**Kick-off: haptic hand exoskeleton for index finger and thumb**

Our customer is a start-up that teaches manual skills in virtual reality. Trainees see the tool but feel nothing. They need a force-feedback exoskeleton for the right hand that pushes back on the index fingertip and the thumb. The first units go straight to pilot users; plan for 10 a year.

What it must do:
- Push on each fingertip with 4.8 N for up to a second, and with 1.3 N without a time limit, against a finger that holds still.
- Let the hand open flat, pinch, move its fingers sideways and grip a tool handle. A tight fist is not needed. A hand that closes in 0.25 s must not be held back.
- Report where each fingertip is and which way it points, resolved to 1 mm, and how hard it is pushed, 1,000 times a second.
- Weigh under 500 g on the hand.
- Fit hands up to 96 mm across the knuckles, index fingers 15 to 17 mm wide and thumbs 18 to 20 mm. Other finger sizes will follow. Trainees swap over between sessions without tools.
- Run from the customer's desk unit: isolated 15 V, fused at 4 A, on a 16-way IDC connector rated 1 A a pin. Allow 14 W with both digits pushing continuously.
- Go limp when the desk unit's stop button is pressed, and keep reporting position.
- Keep every surface that can be touched below 55 °C. Use is indoors and dry.

Cost: 3,000 euros a unit for parts and labour, with any tooling spread over the first ten.

We have our usual prototype shop: lathes, mills, sheet-metal work, laser cutting, several kinds of 3D printer and an electronics bench. Our regular suppliers do moulding, casting, forging, extrusion, grinding, plating, textiles and circuit boards.

---

**What 4.8 N at a fingertip asks for**

A finger is about 100 mm long, so 4.8 N at its tip is 0.48 N m about the knuckle. A glove with tendons 10 mm from the knuckle's centre would need 48 N in each tendon, pressing on the skin all the way. A hinged frame along the finger avoids that, but its pivots must line up with each trainee's joints, and trainees change between sessions.

I choose a chain that arches from the back of the hand over the finger and touches the finger only at its tip. It needs no alignment. A fingertip has three directions to move and three to turn, so each chain has six rotary joints, J1 to J6.

**One motor for each digit**

A gearmotor weighs 37 g. Three to a digit instead of one would add 4 × 37 = 148 g and take an estimated 380 to 430 g past the 500 g limit, besides the price of four more. So only J1, at the hand, is driven; the other five joints follow the finger and are measured.

The motor is a 16 mm coreless type with 16 mN m at stall. Direct drive on a 109 mm arm would give 0.15 N. On the thumb a 30.2:1 planetary gearhead gives 0.48 N m at stall and 0.166 N m lasting, and runs at 2,160 degrees a second unloaded. On the index the same gearhead would give 0.48 / 0.109 = 4.4 N where the arm stands square to the push, and gear friction can take a quarter of that and leave 3.3 N. With a cold winding the index needs at least 30.2 × 4.8 / 3.3 = 44:1 and has 45:1, for 0.715 N m at stall, 0.247 N m lasting and 1,450 degrees a second. Two stages reach either ratio, so both gearheads are modelled at the same length. Closing a hand through J1's 125 degrees in 0.25 s takes 500. The drive can be turned backwards, and there is no brake.

**Moving sideways without a second pivot at the hand**

A sideways pivot at the base would have to carry the drive. I put the freedom into the arch. J2, the elbow, is parallel to J1. J3 rolls about the next link, and J4 rolls about an axis 60 degrees off it. Rolling J3 by 90 degrees swings the fingertip joint 59.95 × sin 60 = 52 mm aside. J4, J5 and J6 meet in one point, so they act as a ball joint, which passes on a push but no torque. A slanted push still tips the finger a little, since the joint stands 27.5 mm from the fingertip.

**Two drives for two places on the hand**

The thumb's gearmotor lies on its own J1 axis: the hub sits on the gearhead's shaft, and a stub runs in a bearing in the outer cheek. On the index that layout would reach 74 mm across the other knuckles, over a circuit board whose leads leave upward. So the index motor lies along the hand and turns J1 through mitre gears with 26 teeth of module 0.5. Four dowels set the clevis and the motor bracket on one platform, so that the gear axes meet.

The teeth carry 95 N at 4.8 N on the fingertip. At full stall they carry 715 N mm / 5.5 mm = 130 N, 11 mm in front of the gearhead, or about 1.4 N m on its bearings. An outboard bearing has no room: the pinion's shaft ends 3.2 mm short of the J1 shaft. Stall exceeds the bearings' lasting rating, so this gearhead wears, and I allow stall for a second at a time. It also bends the 3 mm shaft at 1,430 / 2.65 = 540 MPa. The life of both is open and must be worked out from the maker's data; if it is short, the index needs a gearhead with a stronger output.

**Feeling the push behind the gears**

Gear friction makes motor current a poor measure of force. Each first link therefore starts with an aluminium 7075 beam carrying two strain gauges. The index beam is 5 × 2.8 mm: 715 / (5 × 2.8² / 6) = 109 MPa with the full torque. At the gauges it is a little less, about 1,300 microstrain, which gives a good signal far below yield. The thumb's 10 × 2 mm beam comes to 72 MPa. The J1 stops bear ahead of the gauges.

**Joints that follow freely**

The rolls run in pairs of 3 × 7 × 3 mm bearings with centres 8 mm apart. At 4.8 N the more heavily loaded bearing of the J3 pair sees 4.8 × sin 30° × 42 / 8 = 13 N. One ring of each roll and elbow pair is bonded on its shoulder; the other floats, so tightening the shaft's nut loads no ball. Steel bushes in the printed links let the nuts clamp through metal, because plastic would creep. Magnets in the shaft heads face encoder chips on small boards.

**Fingertips that change by hand**

Each thimble sits on a tenon and is held by a pin with a knurled head. A cut corner on the tenon lets it on one way only. Thimbles are printed in bores 2 mm apart and lined with 2 mm foam. The index thimble has a sliding pad, set once for its wearer with a screwdriver.

**Twenty shapes and ten units**

Apart from the gimbal's small encoder holders, the plastic parts come to twenty shapes. Even at 1,500 euros a mould that is 30,000 euros, or 3,000 a unit: the whole cost target. They are filament-printed in ABS, the first links on their sides so that bending runs along the layers, and bearing seats are reamed. The 10 mm index bar sees only 715 / 167 = 4.3 MPa. The encoder holders have details too fine for filament and are printed in PA12 powder.

Aluminium is milled for the drives and gimbals, where gears, gauges and bearings need true positions. Pins, shafts and bushes are turned. Foam pads, liners and the pull tab are laser-cut. Gearmotors, gears, bearings, magnets, straps and fasteners are bought.

**Ribbons and the stop button**

Five encoders wired separately would make a bundle that grows towards the hand. Chained, they need one ribbon of six 0.6 mm cores, 3.6 mm wide, with loops at the joints. Each digit has its own board for control, motor current and gauges.

An eight-core tether runs to each board. Two cores feed the motor, so a 1.54 A stall is 0.77 A a pin. The stop button cuts only these; a third core keeps the sensors alive.

**Building and mending**

Each roll's shaft is locked into the bent link first; its housing, encoder board and cover follow, then gimbal, thimble and elbow. The drives are built separately and screwed to the hand plate and the thumb mount. The linkages are then bonded and screwed onto the beams' tangs. The epoxy removes play, at up to about 540 / (5 × 14² / 6) = 3.3 MPa with the 540 N mm that reaches the tang, but a first link must then be replaced together with its beam and elbow fork.

**Check against the brief**

- 4.8 N peak: missed with warm windings. Cold, the thumb has 0.48 / 0.070 = 6.9 N at its longest lever and the index 0.715 / 0.109 = 6.6 N at the worst place, of which gear friction can leave 5.2 N and 4.9 N. At 85 °C a winding has about 9.7 Ω and draws (15 − 2.7) / 9.7 = 1.3 A, which can leave 4.4 N and 4.1 N. Both drives need a stronger motor or a higher ratio, and drag is higher at 45:1 than at 30.2:1. So the push with warm motors, the drag and the gearhead's losses, shaft and bearings are to be tested before pilot use. Where the lever is short the push rises, and the control program must hold it back.
- 1.3 N lasting: the torque suffices on the thumb, for 2.4 N. The index gets 0.247 / 0.109 = 2.3 N once the finger has pushed in, and 1.7 N when gear friction works against the drive, to be tested. At 30.2:1 that would be only 1.1 N. Whether either lasts without a time limit is to be tested, since the current is lowered when the motor's can gets hot. The index can need 0.53 × 1.3 / 1.7 = 0.41 A, or 1.3 W in its winding; the can's temperature at that must be worked out first, and a heat sink added if it passes 48 °C. These forces act along the line from elbow to fingertip joint; where the drive moves the finger, it gives about a quarter less.
- Hand movements: to be tested. A thumb laid flat in the palm's plane is at the edge of its reach, which must be worked out for the largest hand; the thumb mount has to move if it falls short.
- Closing in 0.25 s: speed met; drag to be tested.
- 1 mm resolution: not shown. It is about 0.5 mm with 12-bit joint encoders and one count of error at every joint, but half a degree of play in J1's gears would add 0.9 mm at 100 mm. The gearhead's play must be added in, and J1 needs its own encoder if the total passes 1 mm. Accuracy is to be tested, since J1 is read at the motor, through the gears, and zeroed with the hand flat.
- Reading of the push, and 1,000 reports a second: to be tested. The gauges feel a moment, so the reading is weak where the lever is short.
- 500 g: estimated at 380 to 430 g; to be weighed.
- Hand and finger sizes: met, with 97.5 mm clear for a 96 mm hand. The liners leave 19 − 4 = 15 mm and 22 − 4 = 18 mm, and their foam gives the other 2 mm. Thimbles swap without tools.
- 14 W at 15 V: met by calculation. Against a still finger, windings and boards take 2 × (0.53² × 7.8 Ω + 0.33 W) = 5 W, before losses in bridges and leads.
- Stop button: power is cut as asked; limpness to be tested.
- 55 °C: the controller is to lower the current at 48 °C on the motor's can; to be tested.
- 3,000 euros: not costed; parts and shop hours must be added up before release. Printing without moulds and one motor a digit serve it.

design.py (build123d, millimetres) builds the pieces and their assembly, and ends with product, the parts list, where each made piece names the folder of its shop programs. Its other words: bodies: what moves as one, the first standing still; joins: how the copies of a body hold; joints: a tree, each at 0 in the pose drawn; stops: copies that meet at the end of a range; couples: gears, screws, belts and cables; cables: drawn only; order: each copy with the way it comes from, and how far; show: about six seconds of the product at work; stands: false if it is held, hung or bolted down; mounted: what a wall, door or bench holds; yearly: how many are made in a year; spec: the ratings, loads, sizes and flows of such a product; drives: what moves each axis; tools: tool points with their payload; tolerances: datums, sizes and fits that matter, by piece. Part 1 of 3:

FILE: design.py
"""Two-digit haptic hand exoskeleton: an index and a thumb linkage of six axes each, the first driven, all six measured."""

import math
from collections import defaultdict

from build123d import *


# ---- Axes. Along a linkage x runs to the tip, y along J1 and J2, z outward; flexion is positive about y.
J1_TO_J2, J2_TO_CROSSING, CROSSING_TO_GIMBAL, ROLL_BEND, GIMBAL_TO_FINGER = 109.35, 59, 59.95, 60, 27.5
INDEX_FORE, INDEX_BEND = 52, 52
INDEX_AFT = math.sqrt(J1_TO_J2**2 - (INDEX_FORE * math.sin(math.radians(INDEX_BEND))) ** 2) - INDEX_FORE * math.cos(math.radians(INDEX_BEND))
THUMB_AFT, THUMB_FORE, THUMB_BEND = 18, 54, 33
J1_RANGE = {"index": (-105, 20), "thumb": (-135, -15)}
J2_RANGE = {"index": (-37, 103), "thumb": (10, 103)}  # the thumb's stops 18 deg before its chain is straight, so it cannot lock over centre
J3_SWING, J4_SWING, J5_SWING, J6_RANGE = 90, 120, 75, (-55, 120)
POSE = {"index": (-21, 39, -39, 46, 31, 71), "thumb": (-108, 72, 46, -39, 16, 33)}
GEAR_RATIO = {"index": 45, "thumb": 30.2}  # the index has the longer arm, and loses force in its mitre gears
RATED_TORQUE, STALL_TORQUE = {"index": 0.247, "thumb": 0.166}, {"index": 0.715, "thumb": 0.48}  # N m at J1
STALL_FORCE = 4.8  # N at a thimble
J1_SPEED = {"index": 1450, "thumb": 2160}  # degrees a second without load
HAND_HEIGHT, HAND_PITCH = 210, 44
THUMB_AT, THUMB_ROLL = (-80, 52, -58), 217

# ---- Standard parts and fits
M2, M2_FREE, M2_LOOSE, M2_COARSE, M3, M3_FREE = 2, 2.2, 2.4, 2.6, 3, 3.2  # ISO 273
M2_SINK, M2_HEAD, M2_HEAD_H = 4.5, 4.2, 2
INSERT_D, INSERT_L, INSERT_HOLE = 3, 3, 3.6
NUT_AF, NUT_H, LOCK_NUT_H, SET_SCREW_L = 5.5, 2.4, 4, 3
SHAFT_D, FLAT_AT, FLAT_L, STOP_PIN_D, STOP_PIN_L, SHORT_PIN_L = 3, 1.1, 4, 2.5, 8, 6
DOWEL_D, DOWEL_L, DOWEL_PROUD, DOWEL_ROOM, DOWEL_SLIP = 2.5, 6, 2, 0.3, 0.02  # ISO 2338
ROLL_BEARING = dict(bore=3, outer=7, width=3, ring=4.3)  # 683ZZ
FLANGED_BEARING = dict(bore=3, outer=8, width=3, ring=4.6, flange=9.2, lip=0.6)  # MF83ZZ
PLAIN_BEARING = dict(bore=3, outer=8, width=3, ring=4.6)  # MR83ZZ
GIMBAL_BEARING = dict(bore=2, outer=5, width=2.3, ring=2.9)  # 682ZZ
MAGNET_D, MAGNET_H, SMALL_MAGNET_D, SMALL_MAGNET_H = 6, 2.5, 3, 1
FLANGED_SEAT = FLANGED_BEARING["width"] - FLANGED_BEARING["lip"]
PLAY, LEAD_IN, GLUE_GAP, BEARING_PRESS, METAL_PRESS, PLASTIC_PRESS = 0.15, 0.3, 0.1, 0.01, 0.02, 0.03  # PLAY is on each side of a printed fit
# In ABS one ring of a bearing pair locates: it is bonded on its shoulder. The other floats in a K7 seat, where it slides at under 20 N, a sixth of what dents a race.
BOND_PLAY, FLOAT_FIT, RING_FLOAT = 0.03, 0.01, 0.5  # the locating seat over size, the floating seat under size, and the room behind the floating ring
JOURNAL_PLAY = 0.01  # the journals of J2 to J6 are so much under size, and h6: they slide into bearings that are already seated, and load no ball

# ---- Gearmotor and mitre gears
MOTOR_D, GEARHEAD_L, MOTOR_L, ENCODER_L = 16, 19, 26, 16
PILOT_D, PILOT_L, FACE_SCREWS, OUTPUT_L, OUTPUT_FLAT_AT, OUTPUT_INSIDE = 7, 1, 13, 11.75, 3.5, GEARHEAD_L
MOTOR_SEAMS, ENCODER_SEAM, SEAM_W, SEAM_DEPTH = (3, 23), 7.5, 0.5, 0.25  # from the front of each
ENCODER_CAP = (13, 5)  # diameter, length
ENCODER_TAB, ENCODER_TAB_X = (9, 10, 10), -GEARHEAD_L - MOTOR_L - 5.5  # length, width, reach from the axis; its middle
GEAR_MODULE, GEAR_TEETH, GEAR_FACE, GEAR_BACKLASH = 0.5, 26, 2.8, 0.01
GEAR_MOUNTING, GEAR_HUB_D, GEAR_SCREW_AT = 12.5, 8, 10
SLIT_HUB, SLIT_HUB_D, GEAR_CLAMP_D, GEAR_CLAMP_SLIT = (7.5, 13), 4.8, 14, 1
PINION_PHASE = 180 / GEAR_TEETH - 90  # a tooth in a gap, and the clamp's screw uppermost
GEAR_CLAMP_SCREW = Vector(2.5, 4.7, sum(SLIT_HUB) / 2)

# ---- Drives; the origin is on J1, in the plane of the link
AXIS_HEIGHT, BASE_T, CHEEK_T, STOP_CHEEK_T = 16, 3, 3, 4
BRACKET_T, BRACKET_W, BRACKET_FOOT, BRACKET_NECK, BRACKET_NECK_R = 3, 20, 11, 16, 6
BRACKET_SCREWS, BRACKET_DOWELS = ([(-BRACKET_FOOT / 2, y) for y in (-half, half)] for half in (3.5, 7.5))
BEAM_W, BEAM_T, BEAM_ROOT, BEAM_END, BEAM_FILLET, BEAM_REAR = 5, 2.8, 12, 21.5, 1.6, 5.5  # about 1,300 microstrain at stall
BEAM_BLOCK, BEAM_BOSS_D = [(-3, 4.6), (2, 10.5), (8, 10.5), (BEAM_ROOT, 7)], 5.4
TANG_H, TANG_L, TANG_SCREWS = 6, 14, (4, 10)
STOP_RADIUS, STOP_ANGLE, STOP_SLOT = 7.5, 45, 3
GAUGE = (4, 3.2, 0.3)
MOTOR_X, MOTOR_Y = -SLIT_HUB[1] - OUTPUT_FLAT_AT, -BEAM_W / 2 - GEAR_MOUNTING
CLEVIS_INSIDE, CLEVIS_X, CLEVIS_R = (-23, 3), 2, 8.5
CLEVIS_OUTSIDE = (CLEVIS_INSIDE[0] - CHEEK_T, CLEVIS_INSIDE[1] + STOP_CHEEK_T)
BEAM_BOSS_Y = CLEVIS_OUTSIDE[1] - FLANGED_SEAT
CLEVIS_SCREWS, CLEVIS_DOWELS = [(x, y) for x in (-2.5, 6.5) for y in (-17, -3)], [(CLEVIS_X, -20.5), (CLEVIS_X, -0.5)]
INDEX_BRACKET_SCREWS, INDEX_BRACKET_DOWELS = ([(MOTOR_X + x, MOTOR_Y + y) for x, y in spots] for spots in (BRACKET_SCREWS, BRACKET_DOWELS))
CLIP_D, CLIP_T, CLIP_PLAY, SHAFT_HEAD, SHAFT_CENTRE_D = 2.3, 0.6, 0.05, (4.5, 1), 2.2  # DIN 6799
SHIM_BORE, SHIM_D, SHIM_T = 3.05, 6, 0.15  # DIN 988: of 0.1 to 0.3, in steps of 0.05, the thickest that lets the E-clip in
PLATFORM_X, PLATFORM_Y, LEG, LEG_H, PLATFORM_WINDOW = (-35, 17), (-29, 10), 6, 4, (-10, -8.5, 5.5, 22)
LEGS = [(x, y) for x in (PLATFORM_X[0] + LEG / 2, PLATFORM_X[1] - LEG / 2) for y in (PLATFORM_Y[0] + LEG / 2, PLATFORM_Y[1] - LEG / 2)]
THUMB_MOTOR_Y, THUMB_CHEEK_Y, THUMB_CHEEK_W, THUMB_CHEEK_TOP = -13, 9.5, 14, 8
THUMB_PLATE_W, THUMB_PLATE_REAR, THUMB_PLATE_FRONT = 27, -31, THUMB_CHEEK_Y + STOP_CHEEK_T
THUMB_BRACKET_SCREWS = [(-y, THUMB_MOTOR_Y + x) for x, y in BRACKET_SCREWS]
THUMB_PLATE_WINDOW = (-4, 5.5, 16)  # place along the axis, width, length
THUMB_PLATE_SCREWS = [(x, y) for x in (-10.5, 10.5) for y in (-28, 5)]
HUB_R, HUB_Y, HUB_NOSE, HUB_SCREW_Y = 8, (-8, 9), (9.5, 5), -4.5
HUB_BEAM_W, HUB_BEAM_T, HUB_BEAM_END = 10, 2, 17.5
HUB_STOP_RADIUS, HUB_RECESS, STUB_L, STUB_SEAT = 6.5, (4.8, 3), 12, 8
STUB_PRESS, THUMB_CHEEK_SEAT = 0.03, FLANGED_BEARING["outer"] + BOND_PLAY  # the g6 stub is tight in the hub, and floats in the cheek's bonded bearing

# ---- First links and elbow; the elbow's origin is on J2
BAR, BAR_R, BAR_BEND_R = 10, 2, 7
ROOT_SLEEVE_X, ROOT_SLEEVE_H, SLEEVE_W, SLEEVE_H, SLEEVE_R = (22, 48), 16, 13, 13.5, 1.5
SLEEVE_BLEND, ROOT_STEP_X, ROOT_STEP_Z = 0.8, (30, 34), -6
FORE_SLEEVE_REAR, THUMB_SLEEVE_GAP = -35, 3
ROOT_SOCKET, FORE_SOCKET, FORE_SCREW_X = 10, 14, -25.5
CLIPS_X, CLIP_SIZE, CLIP_SLOT = (-19, -32), (5, 9.8, 3.6), (6.6, 2)
GRIP_SIZE, GRIP_GAP, GRIP_X = (3, 7, 1.8), 0.5, {"index": 26, "thumb": -21}  # clips that pinch the ribbon on its way to the boards
FORK_W, FORK_GAP, FORK_H, FORK_NOSE, FORK_TAIL, FORK_ROOT, FORK_SCREW_X = 15.4, 8.3, 14, 7, -16, -9, -12.5
FORK_DOWELS, FORK_SCREW_L = [(-8.5, -4), (-8.5, 4)], 16
TONGUE_W, TONGUE_R, FORK_STOP = 7, 5, 152  # the last is the angle of the face that stops the tongue's heel
FORK_TENON_Y = (-FORK_GAP / 2, FORK_GAP / 2 - 2 * PLAY)
ELBOW_COVER_T, ELBOW_COVER_H = 9.5, 14.6

# ---- Encoders
ENCODER_BOARD, ENCODER_BOARD_T, ENCODER_BOARD_CORNER, CHIP_H, AIR_GAP = 11, 0.8, 1.5, 1, 0.9
SOCKET, SOCKET_TAIL, SOCKET_ROOM = (7, 3, 1.75), (6.2, 1, 1.5), (7.6, 2.2)  # Hirose DF52, what its plug stands out, and the way for both
LONG_BOARD, CHIP_ROOM = 16.4, (9, 1.3)  # the board that brings its plugs out of a housing
SOCKET_Y = {"Encoder board": 2.6, "Long encoder board": 6}
HEAD_AF, HEAD_STEP, HEAD_H, HEAD_CUP = 8, (4.4, 0.4), 3.2, 2.3
HEAD_TO_BOARD = HEAD_STEP[1] + HEAD_H - HEAD_CUP + MAGNET_H + AIR_GAP + CHIP_H + ENCODER_BOARD_T

# ---- Roll joints; the origin is on the end cap's face, x runs into the housing
CAP_FROM_CROSSING, CAP_T, CAP_GAP, CAP_SCREW_X = 15.5, 3, 2.3, 5.5
SPACER_D, SPACER_L, SPACER_BORE, SPACER_CHAMFER = 4.5, 5, 3.1, 0.2
BUSH_D, BUSH_SEAT, BUSH_L = 4.56, 4.5, 8
CAP_L = 2 * ROLL_BEARING["width"] + SPACER_L
HOUSING_W, HOUSING_Z, HOUSING_R, COVER_T = 15, (-7.5, 7.5), 1.2, 2.5
CAVITY, SPIGOT, KEEL_W = 11.3, 10, 6.4
J3_HOUSING_START, J3_CAVITY_END, J4_CAVITY_END, REAR_SCREW = 9.5, 27, 20.5, 3.5
RIB_T, RIB_H = 1.2, 0.8
COVER_WINDOW, COVER_FLARE, COVER_SADDLE = 9.8, 1.5, (12.5, 3.5, 8, 1)  # the saddle: place, length, width, height
ROLL_BOARD_X = CAP_L + HEAD_TO_BOARD
BOARD_SLOT_X = (ROLL_BOARD_X - ENCODER_BOARD_T - 2 * PLAY, ROLL_BOARD_X)
LUG_H, CAP_LUG, LINK_LUG, LUG_ROOT = 2, (3.8, 6.7, 60), 3.2, 2.5  # stop lugs: inner and outer radius, angle
BENT_W, BENT_R = 10.4, 3.5
THREAD_UNDER_NUT = 0.8

# ---- Gimbal and thimble; the origin is where J4, J5 and J6 meet
BLOCK_T, BLOCK_W, BLOCK_RELIEF = 7, 11.4, (3.6, 0.5)
YOKE_GAP, YOKE_T, YOKE_REACH, YOKE_EYE, YOKE_NECK, YOKE_SCREW = 12.2, 2, 17, 5.6, 6, 4.2
PIN_SEAT, PIN_HEAD, PIN_CUP, PLAIN_PIN_HEAD = 2.5, (4.8, 1.2), 0.5, (3.8, 0.9)
PIN_PLAY, PIN_LIFT = 0.03, 0.1  # the bond line in its seat, and the gap under its head
YOKE_OUTSIDE = YOKE_GAP / 2 + YOKE_T
GIMBAL_AIR_GAP = 0.5
GIMBAL_BOARD_Z = YOKE_OUTSIDE + PIN_HEAD[1] - PIN_CUP + SMALL_MAGNET_H + GIMBAL_AIR_GAP + CHIP_H + ENCODER_BOARD_T
HOLDER_T, HOLDER_WINDOW, HOLDER_RIM, HORN_GAP, EAR_REAR = 5, 8.6, 1.2, 6.6, -1.5
HOLDER_PEG_AT, HOLDER_PEG_D, HOLDER_PEG_L, HOLDER_PEG_SEAT = 3.9, 1.45, 1.5, 1.6
J3_HOUSING_L = J2_TO_CROSSING - CAP_FROM_CROSSING - J3_HOUSING_START
J4_HOUSING_L = CROSSING_TO_GIMBAL - CAP_FROM_CROSSING - YOKE_REACH
THIMBLE_W, THIMBLE_L, THIMBLE_Z, THIMBLE_BRIM, THIMBLE_TOP = 23, 25, (-9, 5.5), 9, 4.5
# Thimbles are printed to the wearer in bores 2 mm apart, and each liner takes up 2 mm; this is the middle size, for a finger 15 to 17 and a thumb 18 to 20 wide.
BORE, BORE_R, THIMBLE_WALL = {"index": 19, "thumb": 22}, {"index": 8, "thumb": 6}, {"index": 2, "thumb": 1.5}
LINER_T, LINER_L, LINER_END = 2, 10, 14.5
PAD_T, PAD_EDGE, PAD_SCREWS, PAD_TRAVEL = 4.5, 7, [(22, -5), (22, 1.5)], 3
RING_L, RING_FLOOR = 23, 1.5
TENON_L, TENON_W, TENON_T, TENON_KEY = 4.2, 10, 5, 2.2
RELEASE_AT, RELEASE_HEAD, RELEASE_SUNK, RELEASE_ENGAGED = 2.2, (5, 4), 1, 3
RELEASE_L = (THIMBLE_W - TENON_T) / 2 - RELEASE_SUNK + RELEASE_ENGAGED
FAR_SIDE = {"index": -1, "thumb": 1}  # along y, where the J6 encoder, the release pin and the tang screws lie

# ---- Hand plate; the origin is on its top under the index J1, x runs forward, y to the thumb's side
PLATE_T, PLATE_REAR, PLATE_Y, PLATE_FRONT, SKIRT_T, SKIRT_H = 5, -106, (-51, 33), (17, 32), 3, 10
WING = [(17, -1), (17, -20), (14, -29), (-10, -31), (-18, -31), (-22, -21), (-39, -12), (-39, -1)]
LOBE_Y, LOBE_REAR = -75, -56  # 97.5 clear inside strap and pull tab, for a hand 96 wide
POCKETS_X, POCKETS_Y, POCKET_DEPTH = [(-66, -37), (-26, 2)], [(-47, -30), (-25, 7), (12, 28)], 3
POCKETS = [*((x, y) for x in POCKETS_X for y in POCKETS_Y), ((-36, 13), (-69, -51)), ((-97, -78), (-38, 7))]
NOSE = [(17, -5), (17, -12), (31, -14), (47, -17), (47, -14), (44.5, -13), (46, -8), (41, -2), (38.5, -4), (39, -9), (36, -9), (36, -3), (32.5, -3), (32.5, -5)]
NOSE_Y, NOSE_SCREW, NOSE_WINDOW = (8, 20), (23, -8), (9, 5, 1)
STRAP_T, PALM_STRAP_W, PALM_STRAP_AT, PALM_STRAP_LEAN, PALM_STRAP_DROP, STRAP_FOLD = 1.5, 25, (1, 0, -19), 27, 40, 14
WRIST_STRAP_W, WRIST_STRAP_X, WRIST_STRAP_Y, WRIST_STRAP_DROP, STRAP_R = 20, -89, (-45, 23), 46, 20
CLAMP, CLAMP_AT, CLAMP_SCREWS, CLAMP_SQUEEZE = (6, 32, 5), (-103, 8, 2.4), 26, 0.2
TAIL = [(3, -25), (-10, -14), (-36, -11), (-43, -15), (-43, -23), (-38, -35), (-19, -34), (-15, -28), (-1, -34)]
TAIL_EYE = ((-29, -20), 8, 2.5, -28)  # middle, length, width, lean
FOAM_T, FOAM_X, FOAM_Y = 4, (-103, 13), (-42, 20)
KNUCKLE_PAD_T, KNUCKLE_PAD_X = 8, (-17, FOAM_X[1])  # its face is level with the lug's tip, so a flat hand bears on foam
MOUNT_T, MOUNT_PAD_Y, MOUNT_PAD_T, MOUNT_SEAT, MOUNT_SCREWS = 5, (-32, 23), 6, 6, [(-79.5 - 7.5 * k, -5) for k in range(4)]
MOUNT_SIDE = [(-75, 0), (-106, 0), (-106, -9), (-95, -20), (-95, -64), (-66, -64), (-66, -21), (-75, -12)]
MOUNT_BLEND = 1.2
MOUNT_POCKET, MOUNT_POCKET_END = [(34, -13), (57, -23.5), (29, -44.5)], -77  # open to the rear

# ---- Digit boards; sockets by their place along the board: x, ways, pitch, length, depth, height
BOARD, BOARD_T, BOARD_AT, BOSS_D, BOSS_H = (86, 21), 1.6, {"index": (-32, 21.5), "thumb": (-32, -40.5)}, 6, 4
BOARD_HOLES, SOCKET_ROW = [(-39.5, -2), (0, -2), (39.5, -2)], 6.2
PLUGS = {"Chain plug": (34, 6, 2, 13.9, 4.5, 8), "Gauge plug": (21, 4, 2, 9.9, 4.5, 8), "Motor plug": (-3, 6, 2.54, 15.8, 5.8, 15), "Tether plug": (-23, 8, 2.54, 20.9, 5.8, 15)}
TRIMMER_X, TRIMMER = 10.3, (9.5, 4.8, 10)

# ---- Ribbons: cores, thickness, pitch
CHAIN = (6, 0.6, 0.6)  # AWG 32, split at its ends; the crimps of DF52 take cores of 0.4 to 0.6, those of PH 0.5 to 0.9
MOTOR_RIBBON, TETHER, GAUGE_PAIR = (6, 1, 1.1), (8, 1.2, 1.27), (2, 0.5, 0.6)
SUPPLY_PLUG, SUPPLY_PLUG_AT = (25, 6, 9), (91, 50, 0)  # 16-way IDC socket

X, Y, Z = Vector(1, 0, 0), Vector(0, 1, 0), Vector(0, 0, 1)
CUT = Mode.SUBTRACT


# ---------------------------------------------------------------- features
def polar(r, angle):
    return r * math.cos(math.radians(angle)), r * math.sin(math.radians(angle))


def ends(size):
    """From and to; a single number is a width about the origin."""
    return sorted(size) if isinstance(size, (tuple, list)) else (-size / 2, size / 2)


def block(x, y, z, mode=Mode.ADD):
    spans = [ends(size) for size in (x, y, z)]
    with Locations(tuple(sum(span) / 2 for span in spans)):
        Box(*(hi - lo for lo, hi in spans), mode=mode)


def bar(x, y, z, radius, at=Location(), mode=Mode.ADD):
    """A prism along x with rounded long edges."""
    (x0, x1), (y0, y1), (z0, z1) = ends(x), ends(y), ends(z)
    with BuildSketch(Plane(at * Plane.YZ.offset(x0).location)) as section:
        with Locations(((y0 + y1) / 2, (z0 + z1) / 2)):
            RectangleRounded(y1 - y0, z1 - z0, radius)
    extrude(section.sketch, amount=x1 - x0, dir=Plane(at).x_dir, mode=mode)


def rod(d, at, way, length, mode=Mode.ADD):
    with Locations(Plane(at, z_dir=way)):
        Cylinder(d / 2, length, align=(Align.CENTER, Align.CENTER, Align.MIN), mode=mode)


def hole(d, at, way, depth, mouth=0):
    """A hole from a face; mouth is the diameter of its 90 degree countersink or lead-in."""
    rod(d, at, way, depth, CUT)
    if mouth:
        with Locations(Plane(at, z_dir=way)):
            Cone(mouth / 2, d / 2, (mouth - d) / 2, align=(Align.CENTER, Align.CENTER, Align.MIN), mode=CUT)


def seat(d, at, way, depth):
    hole(d, at, way, depth, d + 2 * LEAD_IN)


def insert_hole(at, way, depth=INSERT_HOLE):
    seat(INSERT_D, at, way, depth)


def across(sketch, y, mode=Mode.ADD):
    """Extrudes a side view (x, z) over the span y."""
    y0, y1 = ends(y)
    extrude(Plane.XZ.offset(-y0) * sketch, amount=y1 - y0, dir=Y, mode=mode)


def along(sketch, x, mode=Mode.ADD):
    """Extrudes an end view (y, z) over the span x."""
    x0, x1 = ends(x)
    extrude(Plane.YZ.offset(x0) * sketch, amount=x1 - x0, dir=X, mode=mode)


def turned(profile, mode=Mode.ADD):
    """Revolves (diameter, z) corners about z."""
    with BuildSketch(Plane.XZ) as section:
        Polygon(*[(d / 2, z) for d, z in profile], align=None)
    revolve(section.sketch, Axis.Z, mode=mode)


def outline(corners, radius=0):
    with BuildSketch(mode=Mode.PRIVATE) as shape:
        with BuildLine():
            Polyline(*corners, close=True)
        make_face()
        if radius:
            fillet(shape.vertices(), radius)
    return shape.sketch


def sector(inner, outer, start, end):
    with BuildSketch(mode=Mode.PRIVATE) as shape:
        with BuildLine():
            for r in (inner, outer):
                CenterArc((0, 0), r, start, end - start)
            for angle in (start, end):
                Line(polar(inner, angle), polar(outer, angle))
        make_face()
    return shape.sketch


def round_top(width, drop, x=0):
    """A cheek that stands drop below the origin and ends in a half round."""
    with BuildSketch(mode=Mode.PRIVATE) as shape:
        with Locations((x, 0)):
            Circle(width / 2)
            Rectangle(width, drop, align=(Align.CENTER, Align.MAX))
    return shape.sketch


def bent_bar(corners, width, radius):
    """A square bar that follows the corners (x, z)."""
    with BuildLine(Plane.XZ, mode=Mode.PRIVATE) as path:
        FilletPolyline(*corners, radius=BAR_BEND_R)
    with BuildSketch(Plane.YZ.offset(corners[0][0]), mode=Mode.PRIVATE) as section:
        RectangleRounded(width, width, radius)
    sweep(section.sketch, path.line)


# ---------------------------------------------------------------- hand plate, mount and straps
PALM_STRAP = Pos(PALM_STRAP_AT) * Rot(0, -PALM_STRAP_LEAN, 0)
THUMB_DRIVE = Pos(THUMB_AT) * Rot(THUMB_ROLL, 0, 0)
INDEX_DRIVE = Pos(0, 0, AXIS_HEIGHT + BASE_T + LEG_H)
BOSSES = [(x + u, y + v) for x, y in BOARD_AT.values() for u, v in BOARD_HOLES]


def make_hand_plate():
    far, near = PLATE_Y
    with BuildPart() as plate:
        with BuildSketch(Plane.XY.offset(-PLATE_T)):
            add(outline([(PLATE_REAR, far), (LOBE_REAR, far), (WING[-1][0], LOBE_Y), (PLATE_FRONT[0], LOBE_Y), (PLATE_FRONT[0], far), (PLATE_FRONT[1], 0),
                         (PLATE_FRONT[1], near), (PLATE_REAR, near)]))
        extrude(amount=PLATE_T)
        block((PLATE_REAR, PLATE_FRONT[1]), (near - SKIRT_T, near), (-SKIRT_H, -PLATE_T))
        for y in ((LOBE_Y, LOBE_Y + SKIRT_T), (near - SKIRT_T, near)):
            across(outline(WING, 2.5), y)
        block((WING[0][0], PLATE_FRONT[1]), (near - SKIRT_T, near), (-SKIRT_H - 3, -SKIRT_H))
        block((PLATE_REAR, MOUNT_SIDE[0][0]), (near - MOUNT_SEAT, near), (-SKIRT_H, -PLATE_T))
        chamfer(plate.faces().sort_by(Axis.Z)[-1].edges(), 0.5)
        with BuildSketch():
            for x, y in POCKETS:
                with Locations((sum(x) / 2, sum(y) / 2)):
                    RectangleRounded(x[1] - x[0], y[1] - y[0], 4)
        extrude(amount=-POCKET_DEPTH, mode=CUT)
        with Locations(CLAMP_AT):  # saddle of the tether clamp
            Box(CLAMP[0], CLAMP[1], CLAMP_AT[2] + 1, align=(Align.CENTER, Align.CENTER, Align.MAX))
        for y in ends(CLAMP_SCREWS):
            insert_hole(Vector(CLAMP_AT) + Y * y, -Z, INSERT_HOLE + 0.5)
        with Locations(PALM_STRAP):
            Box(PALM_STRAP_W + 1.5, 2 * (near - LOBE_Y), STRAP_T + 0.8, mode=CUT)
        for y in WRIST_STRAP_Y:
            with Locations((WRIST_STRAP_X, y, -PLATE_T / 2)):
                Box(WRIST_STRAP_W + 1.5, STRAP_T + 0.8, PLATE_T, mode=CUT)
        for x, y in BOSSES:
            rod(BOSS_D, (x, y, 0), Z, BOSS_H)
            insert_hole((x, y, BOSS_H), -Z, BOSS_H + 0.5)
        for x, y in LEGS:
            insert_hole((x, y, 0), -Z)
        for x, z in MOUNT_SCREWS:
            insert_hole((x, near, z), -Y)
        with Locations((NOSE_SCREW[0], near, NOSE_SCREW[1])):
            Box(NOSE_WINDOW[0], 2 * NOSE_WINDOW[2], NOSE_WINDOW[1], mode=CUT)
        hole(M2_FREE, (NOSE_SCREW[0], near, NOSE_SCREW[1]), -Y, SKIRT_T)
    return plate.part


def make_knuckle_lug():
    inside = PLATE_Y[1] - SKIRT_T
    with BuildPart() as lug:
        across(outline(NOSE, 0.8), NOSE_Y)
        block((NOSE[0][0], PLATE_FRONT[1] - 2), (NOSE_Y[0], inside), (NOSE[1][1], -PLATE_T))
        insert_hole((NOSE_SCREW[0], inside, NOSE_SCREW[1]), -Y)
    return lug.part


def make_tether_clamp():
    """Squeezes both halves of the tether onto the plate's saddle."""
    (length, width, height), (cores, thickness, pitch) = CLAMP, TETHER
    with BuildPart() as clamp:
        with BuildSketch():
            RectangleRounded(length, width, 1.5)
        extrude(amount=height)
        block(length, 2 * cores * pitch + 4 * PLAY, (0, thickness - CLAMP_SQUEEZE), CUT)
        for y in ends(CLAMP_SCREWS):
            hole(M2_FREE, (0, y, height), -Z, height, M2_SINK)
    return clamp.part


def make_thumb_mount():
    near, face = PLATE_Y[1], -AXIS_HEIGHT - BASE_T
    corner = lambda y, z: tuple((THUMB_DRIVE * Pos(0, y, z)).position)[1:]
    rear, front = MOUNT_PAD_Y
    with BuildPart() as mount:
        with BuildSketch(mode=Mode.PRIVATE) as section:
            with BuildLine():
                Polyline(corner(front, face - MOUNT_PAD_T), corner(front, face), corner(rear, face), corner(rear, face - MOUNT_PAD_T), (near + MOUNT_T, -SKIRT_H + 1),
                         (near + MOUNT_T, 0), (near, 0), (near, -SKIRT_H), (near - MOUNT_SEAT, -SKIRT_H), (near - MOUNT_SEAT, -SKIRT_H - 14))
                RadiusArc((near - MOUNT_SEAT, -SKIRT_H - 14), corner(front, face - MOUNT_PAD_T), 40)
            make_face()
            fillet(section.vertices().sort_by(Axis.Y)[:4], 1.5)
        along(section.sketch, (PLATE_REAR, 0))
        across(outline(MOUNT_SIDE, 3), (0, 3 * near), Mode.INTERSECT)
        front_faces = [face for face in mount.faces() if face.normal_at().X > 0.3 and face.center().Z < -SKIRT_H]
        fillet([edge for face in front_faces for edge in face.edges() if edge.bounding_box().size.Z > 0.01], MOUNT_BLEND)
        along(outline(MOUNT_POCKET, 3), (PLATE_REAR, MOUNT_POCKET_END), CUT)
        for x, z in MOUNT_SCREWS:
            hole(M2_COARSE, (x, near + MOUNT_T, z), -Y, MOUNT_T)
            hole(M2_HEAD + 2 * PLAY, (x, near + MOUNT_T, z), -Y, M2_HEAD_H)
        for x, y in THUMB_PLATE_SCREWS:
            insert_hole((THUMB_DRIVE * Pos(x, y, face)).position, -Plane(THUMB_DRIVE).z_dir)
        for x, y in THUMB_BRACKET_SCREWS:  # room for their heads
            hole(M2_HEAD + 1, (THUMB_DRIVE * Pos(x, y, face)).position, -Plane(THUMB_DRIVE).z_dir, M2_HEAD_H + 0.5)
    return mount.part


def foam(x, thickness):
    with BuildPart() as pad:
        with BuildSketch():
            RectangleRounded(x[1] - x[0], FOAM_Y[1] - FOAM_Y[0], 8)
        extrude(amount=thickness)
    return pad.part


def make_foam_pad():
    return foam(FOAM_X, FOAM_T)


def make_knuckle_pad():
    return foam(KNUCKLE_PAD_X, KNUCKLE_PAD_T)


def band(y, z, radius):
    """The room inside a strap, seen along its width: square above, round below."""
    with BuildSketch(mode=Mode.PRIVATE) as shape:
        with Locations((sum(y) / 2, sum(z) / 2)):
            Rectangle(y[1] - y[0], z[1] - z[0])
        fillet(shape.vertices().group_by(Axis.Y)[0], radius)
    return shape.sketch


def make_palm_strap():
    """Each end passes through the slot in its wing and folds back; the hook-and-loop overlap that sets its length is left out"""
    far, near, t = LOBE_Y + SKIRT_T, PLATE_Y[1] - SKIRT_T, STRAP_T
    top = -0.4 + t / 2
    with BuildPart() as strap:
        along(band((far, near), (-PALM_STRAP_DROP, top), STRAP_R), PALM_STRAP_W)
        along(band((far + t, near - t), (t - PALM_STRAP_DROP, top), STRAP_R - t), PALM_STRAP_W, CUT)
        for y, out in ((far, -1), (near, 1)):
            block(PALM_STRAP_W, (y, y + out * (SKIRT_T + t)), (top - t, top))
            block(PALM_STRAP_W, (y + out * SKIRT_T, y + out * (SKIRT_T + t)), (-STRAP_FOLD, top))
    return strap.part


def make_wrist_strap():
    (far, near), t = WRIST_STRAP_Y, STRAP_T
    with BuildPart() as strap:
        along(band((far - t / 2, near + t / 2), (-WRIST_STRAP_DROP, t), STRAP_R), WRIST_STRAP_W)
        along(band((far + t / 2, near - t / 2), (t - WRIST_STRAP_DROP, 0), STRAP_R - t), WRIST_STRAP_W, CUT)
    return strap.part


def make_pull_tab():
    middle, length, width, lean = TAIL_EYE
    with BuildPart() as tab:
        with BuildSketch():
            add(outline(TAIL, 2))
            with Locations(middle):
                SlotOverall(length, width, rotation=lean, mode=CUT)
        extrude(amount=STRAP_T, dir=Z)
    return tab.part


# ---------------------------------------------------------------- drives
def make_platform():
    """Four dowels set the clevis and the motor bracket to each other, so that the axes of the mitre gears meet."""
    with BuildPart() as platform:
        with BuildSketch(Plane.XY.offset(-BASE_T - LEG_H)):
            with Locations((sum(PLATFORM_X) / 2, sum(PLATFORM_Y) / 2)):
                RectangleRounded(PLATFORM_X[1] - PLATFORM_X[0], PLATFORM_Y[1] - PLATFORM_Y[0], 1)
        extrude(amount=BASE_T + LEG_H)
        block((PLATFORM_X[0] + LEG, PLATFORM_X[1] - LEG), PLATFORM_Y, (-BASE_T - LEG_H, -BASE_T), CUT)
        block(PLATFORM_X, (PLATFORM_Y[0] + LEG, PLATFORM_Y[1] - LEG), (-BASE_T - LEG_H, -BASE_T), CUT)
        with BuildSketch():
            with Locations(PLATFORM_WINDOW[:2]):
                SlotOverall(PLATFORM_WINDOW[3], PLATFORM_WINDOW[2], rotation=90)
        extrude(amount=-BASE_T, mode=CUT)
        for x, y in LEGS:
            hole(M2_FREE, (x, y, 0), -Z, BASE_T + LEG_H)
        for x, y in CLEVIS_SCREWS:
            hole(M2_FREE, (x, y, -BASE_T), Z, BASE_T, M2_SINK)
        for x, y in INDEX_BRACKET_SCREWS:
            hole(M2_LOOSE, (x, y, -BASE_T), Z, BASE_T)
        for x, y in CLEVIS_DOWELS + INDEX_BRACKET_DOWELS:
            seat(DOWEL_D - METAL_PRESS, (x, y, -BASE_T), Z, BASE_T)
    return platform.part


def make_clevis():
    far, near = CLEVIS_OUTSIDE
    with BuildPart() as clevis:
        across(round_top(2 * CLEVIS_R, AXIS_HEIGHT, CLEVIS_X), (far, near))
        block(4 * CLEVIS_R, CLEVIS_INSIDE, (BASE_T - AXIS_HEIGHT, CLEVIS_R), CUT)
        for y, way in ((far, Y), (near, -Y)):
            seat(FLANGED_BEARING["outer"] - BEARING_PRESS, (0, y, 0), way, STOP_CHEEK_T)
        x, z = polar(STOP_RADIUS, STOP_ANGLE)
        seat(STOP_PIN_D - METAL_PRESS, (x, near, z), -Y, STOP_CHEEK_T)
        for x, y in CLEVIS_SCREWS:
            hole(M2, (x, y, -AXIS_HEIGHT), Z, BASE_T)
        for x, y in CLEVIS_DOWELS:
            seat(DOWEL_D + DOWEL_SLIP, (x, y, -AXIS_HEIGHT), Z, BASE_T)
    return clevis.part


def make_motor_bracket():
    aside = BRACKET_NECK / 2 + BRACKET_NECK_R
    drop = math.sqrt((BRACKET_W / 2 + BRACKET_NECK_R) ** 2 - aside**2)
    with BuildPart() as bracket:
        with BuildSketch(mode=Mode.PRIVATE) as web:
            with BuildLine():
                rim = CenterArc((0, 0), BRACKET_W / 2, 90, -90 - math.degrees(math.atan2(drop, aside)))
                neck = TangentArc(rim @ 1, (BRACKET_W / 2, -drop - math.sqrt(BRACKET_NECK_R**2 - (aside - BRACKET_W / 2) ** 2)), tangent=rim % 1)
                Polyline(neck @ 1, (BRACKET_W / 2, -AXIS_HEIGHT), (0, -AXIS_HEIGHT))
                mirror(about=Plane.YZ)
            make_face()
        along(web.sketch, (0, BRACKET_T))
        block((-BRACKET_FOOT, 0), BRACKET_W, (-AXIS_HEIGHT, BASE_T - AXIS_HEIGHT))
        seat(PILOT_D, (0, 0, 0), X, BRACKET_T)  # the 16 mm gearhead's pilot and face screws
        for y in ends(FACE_SCREWS):
            hole(M2_FREE, (BRACKET_T, y, 0), -X, BRACKET_T, M2_SINK)
        for x, y in BRACKET_SCREWS:
            hole(M2, (x, y, -AXIS_HEIGHT), Z, BASE_T)
        for x, y in BRACKET_DOWELS:
            seat(DOWEL_D + DOWEL_SLIP, (x, y, -AXIS_HEIGHT), Z, BASE_T)
    return bracket.part


def make_thumb_plate():
    outside = THUMB_PLATE_FRONT
    with BuildPart() as plate:
        block(THUMB_PLATE_W, (THUMB_PLATE_REAR, outside), (-AXIS_HEIGHT - BASE_T, -AXIS_HEIGHT))
        fillet(plate.edges().filter_by(Axis.Z), 2)
        block(THUMB_CHEEK_W, (THUMB_CHEEK_Y, outside), (-AXIS_HEIGHT, THUMB_CHEEK_TOP))
        with BuildSketch(Plane.XY.offset(-AXIS_HEIGHT)):
            with Locations((0, THUMB_PLATE_WINDOW[0])):
                SlotOverall(THUMB_PLATE_WINDOW[2], THUMB_PLATE_WINDOW[1])
        extrude(amount=-BASE_T, mode=CUT)
        seat(THUMB_CHEEK_SEAT, (0, outside, 0), -Y, STOP_CHEEK_T)
        seat(STOP_PIN_D - METAL_PRESS, (0, outside, -HUB_STOP_RADIUS), -Y, STOP_CHEEK_T)
        for x, y in THUMB_PLATE_SCREWS:
            hole(M2_FREE, (x, y, -AXIS_HEIGHT), -Z, BASE_T)
        for x, y in THUMB_BRACKET_SCREWS:  # loose, so that the gearhead lines up with the cheek's bearing
            hole(M2_LOOSE, (x, y, -AXIS_HEIGHT), -Z, BASE_T)
    return plate.part


def waist(root, end, thickness):
    """The two notches that leave the gauged beam standing."""
    with BuildSketch(mode=Mode.PRIVATE) as notches:
        with Locations(*[((root + end) / 2, side * (thickness / 2 + 10)) for side in (-1, 1)]):
            RectangleRounded(end - root, 20, BEAM_FILLET)
    return notches.sketch


def make_sensor_beam():
    """The mitre gear lies on one flank, and the boss on the other bears on the near bearing's inner ring: this sets the gear's mounting distance."""
    start, (lo, hi) = ROOT_SLEEVE_X[0], J1_RANGE["index"]
    spare = math.degrees((STOP_SLOT - STOP_PIN_D) / 2 / STOP_RADIUS)
    with BuildPart() as beam:
        with BuildSketch(mode=Mode.PRIVATE) as side:
            with BuildLine():
                Polyline(*BEAM_BLOCK, (BEAM_ROOT, TANG_H / 2), (start + TANG_L - 0.5, TANG_H / 2), (start + TANG_L, TANG_H / 2 - 0.5), (start + TANG_L, 0))
                mirror(about=Plane.XZ)
                ThreePointArc(BEAM_BLOCK[0], (-BEAM_REAR, 0), (BEAM_BLOCK[0][0], -BEAM_BLOCK[0][1]))
            make_face()
            add(waist(BEAM_ROOT, BEAM_END, BEAM_T), mode=CUT)
            SlotArc(Edge.make_circle(STOP_RADIUS, start_angle=STOP_ANGLE + lo + spare, end_angle=STOP_ANGLE + hi - spare), STOP_SLOT, mode=CUT)
        across(side.sketch, BEAM_W)
        rod(BEAM_BOSS_D, (0, 0, 0), Y, BEAM_BOSS_Y)
        seat(SHAFT_D, (0, BEAM_BOSS_Y, 0), -Y, BEAM_BOSS_Y + BEAM_W / 2)
        hole(M3, (0, 0, 0), -X, BEAM_REAR)
        for x in TANG_SCREWS:
            hole(M2, (start + x, BEAM_W / 2, 0), -Y, BEAM_W)
    return beam.part


THUMB_TANG = Pos(THUMB_AFT, 0, 0) * Rot(0, THUMB_BEND, 0) * Pos(THUMB_SLEEVE_GAP, 0, 0)


def make_thumb_hub():
    """Hub, gauged beam and tang in one piece; a recess in its rim takes the stop pin."""
    lo, hi = J1_RANGE["thumb"]
    pin = math.degrees(math.asin(STOP_PIN_D / 2 / HUB_STOP_RADIUS))
    nose, half = HUB_NOSE
    with BuildPart() as hub:
        with BuildSketch(mode=Mode.PRIVATE) as drum:
            Circle(HUB_R)
            Polygon(polar(HUB_R, -72), (nose, -half), (nose, half), polar(HUB_R, 72), align=None)
        across(drum.sketch, HUB_Y)
        with BuildSketch(mode=Mode.PRIVATE) as arm:
            with Locations((nose, 0)):
                Rectangle(THUMB_AFT - nose, TANG_H, align=(Align.MIN, Align.CENTER))
            with Locations(Pos(THUMB_AFT, 0) * Rot(0, 0, -THUMB_BEND)):
                Circle(TANG_H / 2)
                Rectangle(THUMB_SLEEVE_GAP + TANG_L, TANG_H, align=(Align.MIN, Align.CENTER))
            add(waist(nose, HUB_BEAM_END, HUB_BEAM_T), mode=CUT)
        across(arm.sketch, HUB_BEAM_W)
        for side in (-1, 1):
            with Locations(THUMB_TANG * Pos(0, side * (BEAM_W + HUB_BEAM_W) / 2, 0)):
                Box(TANG_L, HUB_BEAM_W, TANG_H, align=(Align.MIN, Align.CENTER, Align.CENTER), mode=CUT)
        with BuildSketch(mode=Mode.PRIVATE) as recess:
            add(sector(HUB_RECESS[0], 2 * HUB_R, 270 + lo - pin, 270 + hi + pin))
            fillet(recess.vertices().sort_by_distance((0, 0, 0))[:2], BEAM_FILLET)
        across(recess.sketch, (HUB_Y[1] - HUB_RECESS[1], HUB_Y[1]), CUT)
        seat(SHAFT_D - STUB_PRESS, (0, HUB_Y[1], 0), -Y, STUB_SEAT)
        seat(SHAFT_D, (0, HUB_Y[0], 0), Y, HUB_Y[1] - HUB_Y[0] - STUB_SEAT)
        hole(M3, (0, HUB_SCREW_Y, 0), -X, HUB_R)
        for x in TANG_SCREWS:
            hole(M2, (THUMB_TANG * Pos(x, BEAM_W / 2, 0)).position, -Y, BEAM_W)
    return hub.part


J1_HEAD_Y = CLEVIS_OUTSIDE[1] + FLANGED_BEARING["lip"]
J1_GRIP = J1_HEAD_Y - CLEVIS_OUTSIDE[0] + FLANGED_BEARING["lip"] + SHIM_T - CLIP_PLAY
BEAM_FLAT, GEAR_FLAT = ([y - J1_HEAD_Y + end for end in ends(FLAT_L)] for y in (0, MOTOR_Y + GEAR_SCREW_AT))
J1_PROFILE = [(SHAFT_HEAD[0] - 0.4, SHAFT_HEAD[1]), (SHAFT_HEAD[0], SHAFT_HEAD[1] - 0.2), (SHAFT_HEAD[0], 0), (SHAFT_D, 0), (SHAFT_D, -J1_GRIP), (CLIP_D, -J1_GRIP),
              (CLIP_D, -J1_GRIP - CLIP_T - CLIP_PLAY), (SHAFT_D, -J1_GRIP - CLIP_T - CLIP_PLAY), (SHAFT_D, -J1_GRIP - 1.7), (SHAFT_D - 2 * LEAD_IN, -J1_GRIP - 2)]


def make_j1_shaft():
    """Its head and the beam's boss hold the near bearing between them without float; E-clip and shim lead the gear's thrust into the far one, whose flange bears it.
    Its two flats stand square to each other, so that a key reaches both set screws with the motor in place."""
    with BuildPart() as shaft:
        turned([(0, SHAFT_HEAD[1] - SHAFT_CENTRE_D / 2), (SHAFT_CENTRE_D, SHAFT_HEAD[1]), *J1_PROFILE, (0, J1_PROFILE[-1][1])])
        block((-SHAFT_D, -FLAT_AT), SHAFT_D, BEAM_FLAT, CUT)
        block(SHAFT_D, (-SHAFT_D, -FLAT_AT), GEAR_FLAT, CUT)
    return shaft.part


def make_strain_gauge():
    with BuildPart() as gauge:
        block(GAUGE[0], GAUGE[1], (0, GAUGE[2]))
    return gauge.part


def make_gearhead():
    with BuildPart() as gearhead:
        rod(MOTOR_D, (0, 0, 0), -X, GEARHEAD_L)
        chamfer(gearhead.edges().filter_by(GeomType.CIRCLE), 0.3)
        rod(PILOT_D - 0.02, (0, 0, 0), X, PILOT_L)
        hole(SHAFT_D + 0.06, (PILOT_L, 0, 0), -X, PILOT_L + OUTPUT_INSIDE)
        for y in ends(FACE_SCREWS):
            hole(M2, (0, y, 0), -X, 4)
    return gearhead.part


def seam(x):
    """A groove round the gearmotor, behind x."""
    rod(MOTOR_D, (x, 0, 0), -X, SEAM_W, CUT)
    rod(MOTOR_D - 2 * SEAM_DEPTH, (x, 0, 0), -X, SEAM_W)


def make_motor():
    with BuildPart() as motor:
        rod(MOTOR_D, (-GEARHEAD_L, 0, 0), -X, MOTOR_L)
        chamfer(motor.edges().filter_by(GeomType.CIRCLE), 0.3)
        for at in MOTOR_SEAMS:
            seam(-GEARHEAD_L - at)
    return motor.part


def make_motor_encoder():
    front, (length, width, reach) = -GEARHEAD_L - MOTOR_L, ENCODER_TAB
    with BuildPart() as encoder:
        rod(MOTOR_D, (front, 0, 0), -X, ENCODER_L - ENCODER_CAP[1])
        chamfer(encoder.edges().filter_by(GeomType.CIRCLE), 0.6)
        seam(front - ENCODER_SEAM)
        rod(ENCODER_CAP[0], (front, 0, 0), -X, ENCODER_L)
        chamfer(encoder.faces().sort_by(Axis.X)[0].edges(), 0.6)
        bar((ENCODER_TAB_X - length / 2, ENCODER_TAB_X + length / 2), width, (0, reach), 1)
    return encoder.part


def make_output_shaft():
    with BuildPart() as shaft:
        turned([(0, OUTPUT_INSIDE - 0.05), (SHAFT_D, OUTPUT_INSIDE - 0.05), (SHAFT_D, LEAD_IN - OUTPUT_L), (SHAFT_D - 2 * LEAD_IN, -OUTPUT_L), (0, -OUTPUT_L)])
        block((-SHAFT_D, -FLAT_AT), SHAFT_D, (-OUTPUT_L, -OUTPUT_FLAT_AT), CUT)
    return shaft.part


def mitre_teeth(hub):
    """Straight teeth on a 45 degree pitch cone, whose apex is the origin; hub lists the corners behind them."""
    m, pitch = GEAR_MODULE, GEAR_MODULE * GEAR_TEETH / 2
    cone = pitch * math.sqrt(2)
    toe, out = 1 - GEAR_FACE / cone, math.sqrt(0.5)
    back = lambda h, k=1: (2 * k * (pitch + h * out), k * (pitch - h * out))
    base = cone * math.cos(math.radians(20))
    involute = lambda r: math.tan(math.acos(min(base / r, 1))) - math.acos(min(base / r, 1))

    def flank(h, side):
        r = cone + h
        half = (math.pi * m / 4 + GEAR_BACKLASH) / cone + involute(r) - involute(cone)
        u = r * math.cos(half) - cone
        return Vector(pitch + u * out, side * r * math.sin(half), pitch - u * out)

    def gap(k):
        left, right = ([flank(h * m, side) * k for h in (-1.25, -0.8, 0.2, 1.2)] for side in (-1, 1))
        return Wire([*(Edge.make_line(p[0], p[1]) for p in (left, right)), *(Edge.make_three_point_arc(*p[1:]) for p in (left, right)),
                     Edge.make_line(left[0], right[0]), Edge.make_line(left[3], right[3])])

    heel = back(-2 * m)
    turned([(SHAFT_D, back(-1.6 * m, toe)[1]), back(-1.6 * m, toe), back(m, toe), back(m), heel, (GEAR_HUB_D, heel[1]), *hub, (SHAFT_D, hub[-1][1])])
    cutter = Solid.make_loft([gap(toe - 0.05), gap(1.05)], ruled=True)
    add([place * cutter for place in PolarLocations(0, GEAR_TEETH).local_locations], mode=CUT)


def make_mitre_gear():
    with BuildPart() as gear:
        mitre_teeth([(GEAR_HUB_D, GEAR_MOUNTING)])
        hole(M3, (0, 0, GEAR_SCREW_AT), -X, GEAR_HUB_D)
    return gear.part


def make_mitre_pinion():
    """The flat in its slit hub stops on the end of the shaft's flat, which sets its mounting distance.
    
    Stall is beyond those bearings' lasting rating; the controller allows it for a second at a time."""
    with BuildPart() as pinion:
        mitre_teeth([(GEAR_HUB_D, SLIT_HUB[0]), *((SLIT_HUB_D, z) for z in SLIT_HUB)])
        block((-SHAFT_D / 2 - LEAD_IN, -FLAT_AT), 2 * FLAT_AT, SLIT_HUB)
        block(0.5, SLIT_HUB_D, SLIT_HUB, CUT)
    return pinion.part

def make_gear_clamp():
    with BuildPart() as clamp:
        turned([(SLIT_HUB_D, SLIT_HUB[0]), (GEAR_CLAMP_D, SLIT_HUB[0]), (GEAR_CLAMP_D, SLIT_HUB[1]), (SLIT_HUB_D, SLIT_HUB[1])])
        chamfer(clamp.edges().filter_by(GeomType.CIRCLE), LEAD_IN)
        block(GEAR_CLAMP_SLIT, (0, GEAR_CLAMP_D), SLIT_HUB, CUT)
        hole(M2_HEAD, GEAR_CLAMP_SCREW, X, GEAR_CLAMP_D)
        hole(M2_FREE, GEAR_CLAMP_SCREW, -X, GEAR_CLAMP_SCREW.X)
        hole(M2, GEAR_CLAMP_SCREW, -X, GEAR_CLAMP_D)
    return clamp.part


# ---------------------------------------------------------------- first links and elbow
def tang_socket(at, side):
    """The slot for a beam's tang, which is bedded in epoxy: the filled gaps carry J1's torque both ways without play, at up to 3.3 MPa in a stall.
    Two screws draw the tang against the wall on their side, and hold it while the epoxy cures."""
    slot = at * Pos(0, -side * PLAY, 0)
    bar((0, TANG_L + 0.5), BEAM_W + 2 * PLAY, TANG_H + 2 * PLAY, 0.1, slot, CUT)
    with BuildSketch(Plane(slot * Plane.YZ.location), mode=Mode.PRIVATE) as mouth:
        Rectangle(BEAM_W + 2 * PLAY + 1, TANG_H + 2 * PLAY + 1)
    extrude(mouth.sketch, amount=1, dir=Plane(at).x_dir, taper=45, mode=CUT)
    for x in TANG_SCREWS:
        hole(M2_FREE, (at * Pos(x, side * SLEEVE_W / 2, 0)).position, -side * Y, SLEEVE_W / 2, M2_SINK)


def ribbon_grip(x, face):
    """A tongue under the face; the ribbon slides in from the side, and is pinched."""
    length, width, drop = GRIP_SIZE
    span = (x - length / 2, x + length / 2)
    block(span, width, (face - drop, face))
    block(span, (CHAIN[0] * CHAIN[2] / 2 + PLAY, -width), (face - GRIP_GAP, face), CUT)


def fore_sleeve(sleeve, rear):
    """The sleeve that ends in the tenon for the elbow fork. The tenon stops on the fork's root, and is bonded to both cheeks with epoxy."""
    bar((rear, FORK_TAIL - PLAY), SLEEVE_W, SLEEVE_H, SLEEVE_R)
    fillet(sleeve.faces().sort_by(Axis.X)[0].edges(), SLEEVE_BLEND)
    with BuildSketch(mode=Mode.PRIVATE) as tenon:
        with Locations((FORK_ROOT, 0)):
            RectangleRounded(FORK_ROOT - FORK_TAIL + 2, SLEEVE_H, 1, align=(Align.MAX, Align.CENTER))
    across(tenon.sketch, FORK_TENON_Y)
    hole(M2_FREE, (FORK_SCREW_X, FORK_GAP / 2, 0), -Y, FORK_GAP)


INDEX_ELBOW = Pos(INDEX_AFT, 0, 0) * Rot(0, INDEX_BEND, 0) * Pos(INDEX_FORE, 0, 0)
THUMB_ELBOW = Pos(THUMB_AFT, 0, 0) * Rot(0, THUMB_BEND, 0) * Pos(THUMB_FORE, 0, 0)
SLEEVE_SCREWS = Pos(ROOT_SLEEVE_X[1] - ROOT_SOCKET / 2, 0, 0), INDEX_ELBOW * Pos(FORE_SCREW_X, 0, 0)


def bar_socket(at, depth):
    """The socket for an end of the index link; x of the place runs into it. The link is bedded in epoxy, which bears 2.8 MPa in a stall;
    its screw draws it against the floor, and holds it while the epoxy cures."""
    bar((0, depth + 2 * PLAY), BAR + 2 * PLAY, (-BAR / 2, BAR / 2 + 2 * PLAY), BAR_R, at, CUT)


def make_index_link():
    end = (INDEX_ELBOW * Pos(FORE_SLEEVE_REAR + FORE_SOCKET, 0, 0)).position
    with BuildPart() as link:
        bent_bar([(ROOT_SLEEVE_X[1] - ROOT_SOCKET, 0), (INDEX_AFT, 0), (end.X, end.Z)], BAR, BAR_R)
        tips = link.faces().filter_by(GeomType.PLANE).sort_by(Axis((0, 0, 0), X - Z))
        chamfer(tips[0].edges() + tips[-1].edges(), 0.6)
        for at in SLEEVE_SCREWS:
            insert_hole((at * Pos(0, 0, -BAR / 2)).position, Plane(at).z_dir)
    return link.part


def make_root_sleeve():
    """Its underside steps back toward the root, where the ribbon's grip lies."""
    (rear, front), half = ROOT_SLEEVE_X, ROOT_SLEEVE_H / 2
    with BuildPart() as sleeve:
        across(outline([(rear, ROOT_STEP_Z), (ROOT_STEP_X[0], ROOT_STEP_Z), (ROOT_STEP_X[1], -half), (front, -half), (front, half), (rear, half)]), SLEEVE_W)
        fillet([edge for edge in sleeve.edges() if edge.bounding_box().size.X > 1], SLEEVE_R)
        fillet(sleeve.faces().sort_by(Axis.X)[0].edges() + sleeve.faces().sort_by(Axis.X)[-1].edges(), SLEEVE_BLEND)
        tang_socket(Pos(ROOT_SLEEVE_X[0], 0, 0), FAR_SIDE["index"])
        bar_socket(Pos(ROOT_SLEEVE_X[1], 0, 0) * Rot(0, 0, 180), ROOT_SOCKET)
        hole(M2_FREE, (SLEEVE_SCREWS[0] * Pos(0, 0, -ROOT_SLEEVE_H / 2)).position, Z, ROOT_SLEEVE_H / 2, M2_SINK)
        ribbon_grip(GRIP_X["index"], ROOT_STEP_Z)
    return sleeve.part


def make_elbow_sleeve():
    length, width, drop = CLIP_SIZE
    with BuildPart() as sleeve:
        fore_sleeve(sleeve, FORE_SLEEVE_REAR)
        bar_socket(Pos(FORE_SLEEVE_REAR, 0, 0), FORE_SOCKET)
        hole(M2_FREE, (FORE_SCREW_X, 0, -SLEEVE_H / 2), Z, SLEEVE_H / 2, M2_SINK)
        with Locations(*[(x, 0, -SLEEVE_H / 2) for x in CLIPS_X]):  # eyes for the ribbon, which its plug passes
            Box(length, width, drop, align=(Align.CENTER, Align.CENTER, Align.MAX))
            Box(length, *CLIP_SLOT, align=(Align.CENTER, Align.CENTER, Align.MAX), mode=CUT)
    return sleeve.part


def make_thumb_link():
    rear = THUMB_SLEEVE_GAP - THUMB_FORE
    with BuildPart() as link:
        fore_sleeve(link, rear)
        tang_socket(Pos(rear, 0, 0), FAR_SIDE["thumb"])
        ribbon_grip(GRIP_X["thumb"], -SLEEVE_H / 2)
    return link.part


def tongue_side(digit, flexion=0):
    """The elbow's tongue seen along J2: its lower flank is the stop in flexion, its heel the stop in extension."""
    with BuildSketch(mode=Mode.PRIVATE) as side:
        Circle(TONGUE_R)
        add(sector(TONGUE_R - 1, HOUSING_Z[1], 0, FORK_STOP + J2_RANGE[digit][0]))
        with Locations((0, -TONGUE_R)):
            Rectangle(J3_HOUSING_START + 1, TONGUE_R + HOUSING_Z[1], align=(Align.MIN, Align.MIN))
    return Rot(0, 0, -flexion) * side.sketch


ELBOW_BEARING_Y = BUSH_L / 2 + FLANGED_BEARING["width"]
ELBOW_BOARD_Y = -ELBOW_BEARING_Y - HEAD_TO_BOARD
ELBOW_LOCATING_SEAT, ELBOW_FLOATING_SEAT = FLANGED_BEARING["outer"] + BOND_PLAY, PLAIN_BEARING["outer"] - FLOAT_FIT


def make_elbow_fork():
    """The flanged bearing on the encoder's side locates the elbow; the one on the nut's side has no flange, and floats in a through seat."""
    lip = ELBOW_BEARING_Y - FLANGED_BEARING["lip"]
    with BuildPart() as fork:
        with BuildSketch(mode=Mode.PRIVATE) as side:
            with Locations((FORK_TAIL, 0)):
                Rectangle(FORK_NOSE - FORK_TAIL, FORK_H, align=(Align.MIN, Align.CENTER))
            fillet(side.vertices().group_by(Axis.X)[-1], 4.5)
            fillet(side.vertices().group_by(Axis.X)[0], 3)
        across(side.sketch, FORK_W)
        block((FORK_TAIL, FORK_ROOT), FORK_GAP, FORK_H, CUT)
        with BuildSketch(mode=Mode.PRIVATE) as swing:
            Circle(TONGUE_R + 0.4)
            add(sector(TONGUE_R, HOUSING_Z[1] + 0.4, 0, FORK_STOP))
            add(tongue_side("index", J2_RANGE["index"][1]))
            Polygon(polar(HOUSING_Z[1] + 0.3, FORK_STOP), (-6, FORK_H), (FORK_H, FORK_H), (FORK_H, -FORK_H), (-6, -FORK_H), (0, 0), align=None)
        across(swing.sketch, FORK_GAP, CUT)
        for way, d in ((-Y, ELBOW_LOCATING_SEAT), (Y, ELBOW_FLOATING_SEAT)):
            hole(FLANGED_BEARING["flange"] + 0.6, way * lip, way, FORK_W)
            seat(d, way * lip, -way, lip)
        hole(M2_LOOSE, (FORK_SCREW_X, 0, 0), -Y, FORK_W / 2)
        hole(M2_HEAD, (FORK_SCREW_X, 0, 0), Y, FORK_W / 2)  # the head passes this cheek; the screw only keeps the cover on its dowels, at 0.04 N m
        for x, z in FORK_DOWELS:
            seat(DOWEL_D - PLASTIC_PRESS, (x, -FORK_W / 2, z), Y, DOWEL_PROUD + DOWEL_ROOM)
    return fork.part


def board_slot():
    """The way of a long encoder board, seen along its axis. The board's cut corners stop in the V, which centres and clocks it for the epoxy."""
    side, top, flat = ENCODER_BOARD / 2 + PLAY, LONG_BOARD / 2, ENCODER_BOARD / 2 - ENCODER_BOARD_CORNER
    return outline([(side, -top), (side, top - side + flat), (flat, top), (-flat, top), (-side, top - side + flat), (-side, -top)])


def make_elbow_cover():
    """Its board slides in from below; two dowels hold it on the fork's axis."""
    face, back, room = -FORK_W / 2, -FORK_W / 2 - ELBOW_COVER_T, ENCODER_BOARD + 2 * PLAY
    with BuildPart() as cover:
        with BuildSketch(mode=Mode.PRIVATE) as side:
            with Locations((FORK_TAIL, 0)):
                RectangleRounded(ELBOW_COVER_H / 2 - FORK_TAIL, ELBOW_COVER_H, 2, align=(Align.MIN, Align.CENTER))
        across(side.sketch, (back, face))
        chamfer(cover.faces().sort_by(Axis.Y)[0].edges(), 0.6)
        block(room, (face, ELBOW_BOARD_Y), room, CUT)
        across(board_slot(), (ELBOW_BOARD_Y, ELBOW_BOARD_Y + ENCODER_BOARD_T + 2 * PLAY), CUT)
        block(SOCKET_ROOM[0], (ELBOW_BOARD_Y - SOCKET_ROOM[1], ELBOW_BOARD_Y), ELBOW_COVER_H, CUT)
        block(CHIP_ROOM[0], (ELBOW_BOARD_Y, ELBOW_BOARD_Y + ENCODER_BOARD_T + CHIP_ROOM[1]), (-ELBOW_COVER_H, 0), CUT)
        insert_hole((FORK_SCREW_X, face, 0), -Y, FORK_SCREW_L - FORK_TENON_Y[1] + face + 0.75)
        for x, z in FORK_DOWELS:
            seat(DOWEL_D - PLASTIC_PRESS, (x, face, z), -Y, DOWEL_L - DOWEL_PROUD)
    return cover.part


def magnet_shaft_profile(grip, end):
    """Below the hexagon head: a shoulder for the inner ring, the journal and an M3 end."""
    tip, journal = -grip - end, SHAFT_D - JOURNAL_PLAY
    return [HEAD_STEP, (HEAD_STEP[0], 0), (journal, 0), (journal, tip + LEAD_IN), (journal - 2 * LEAD_IN, tip)]
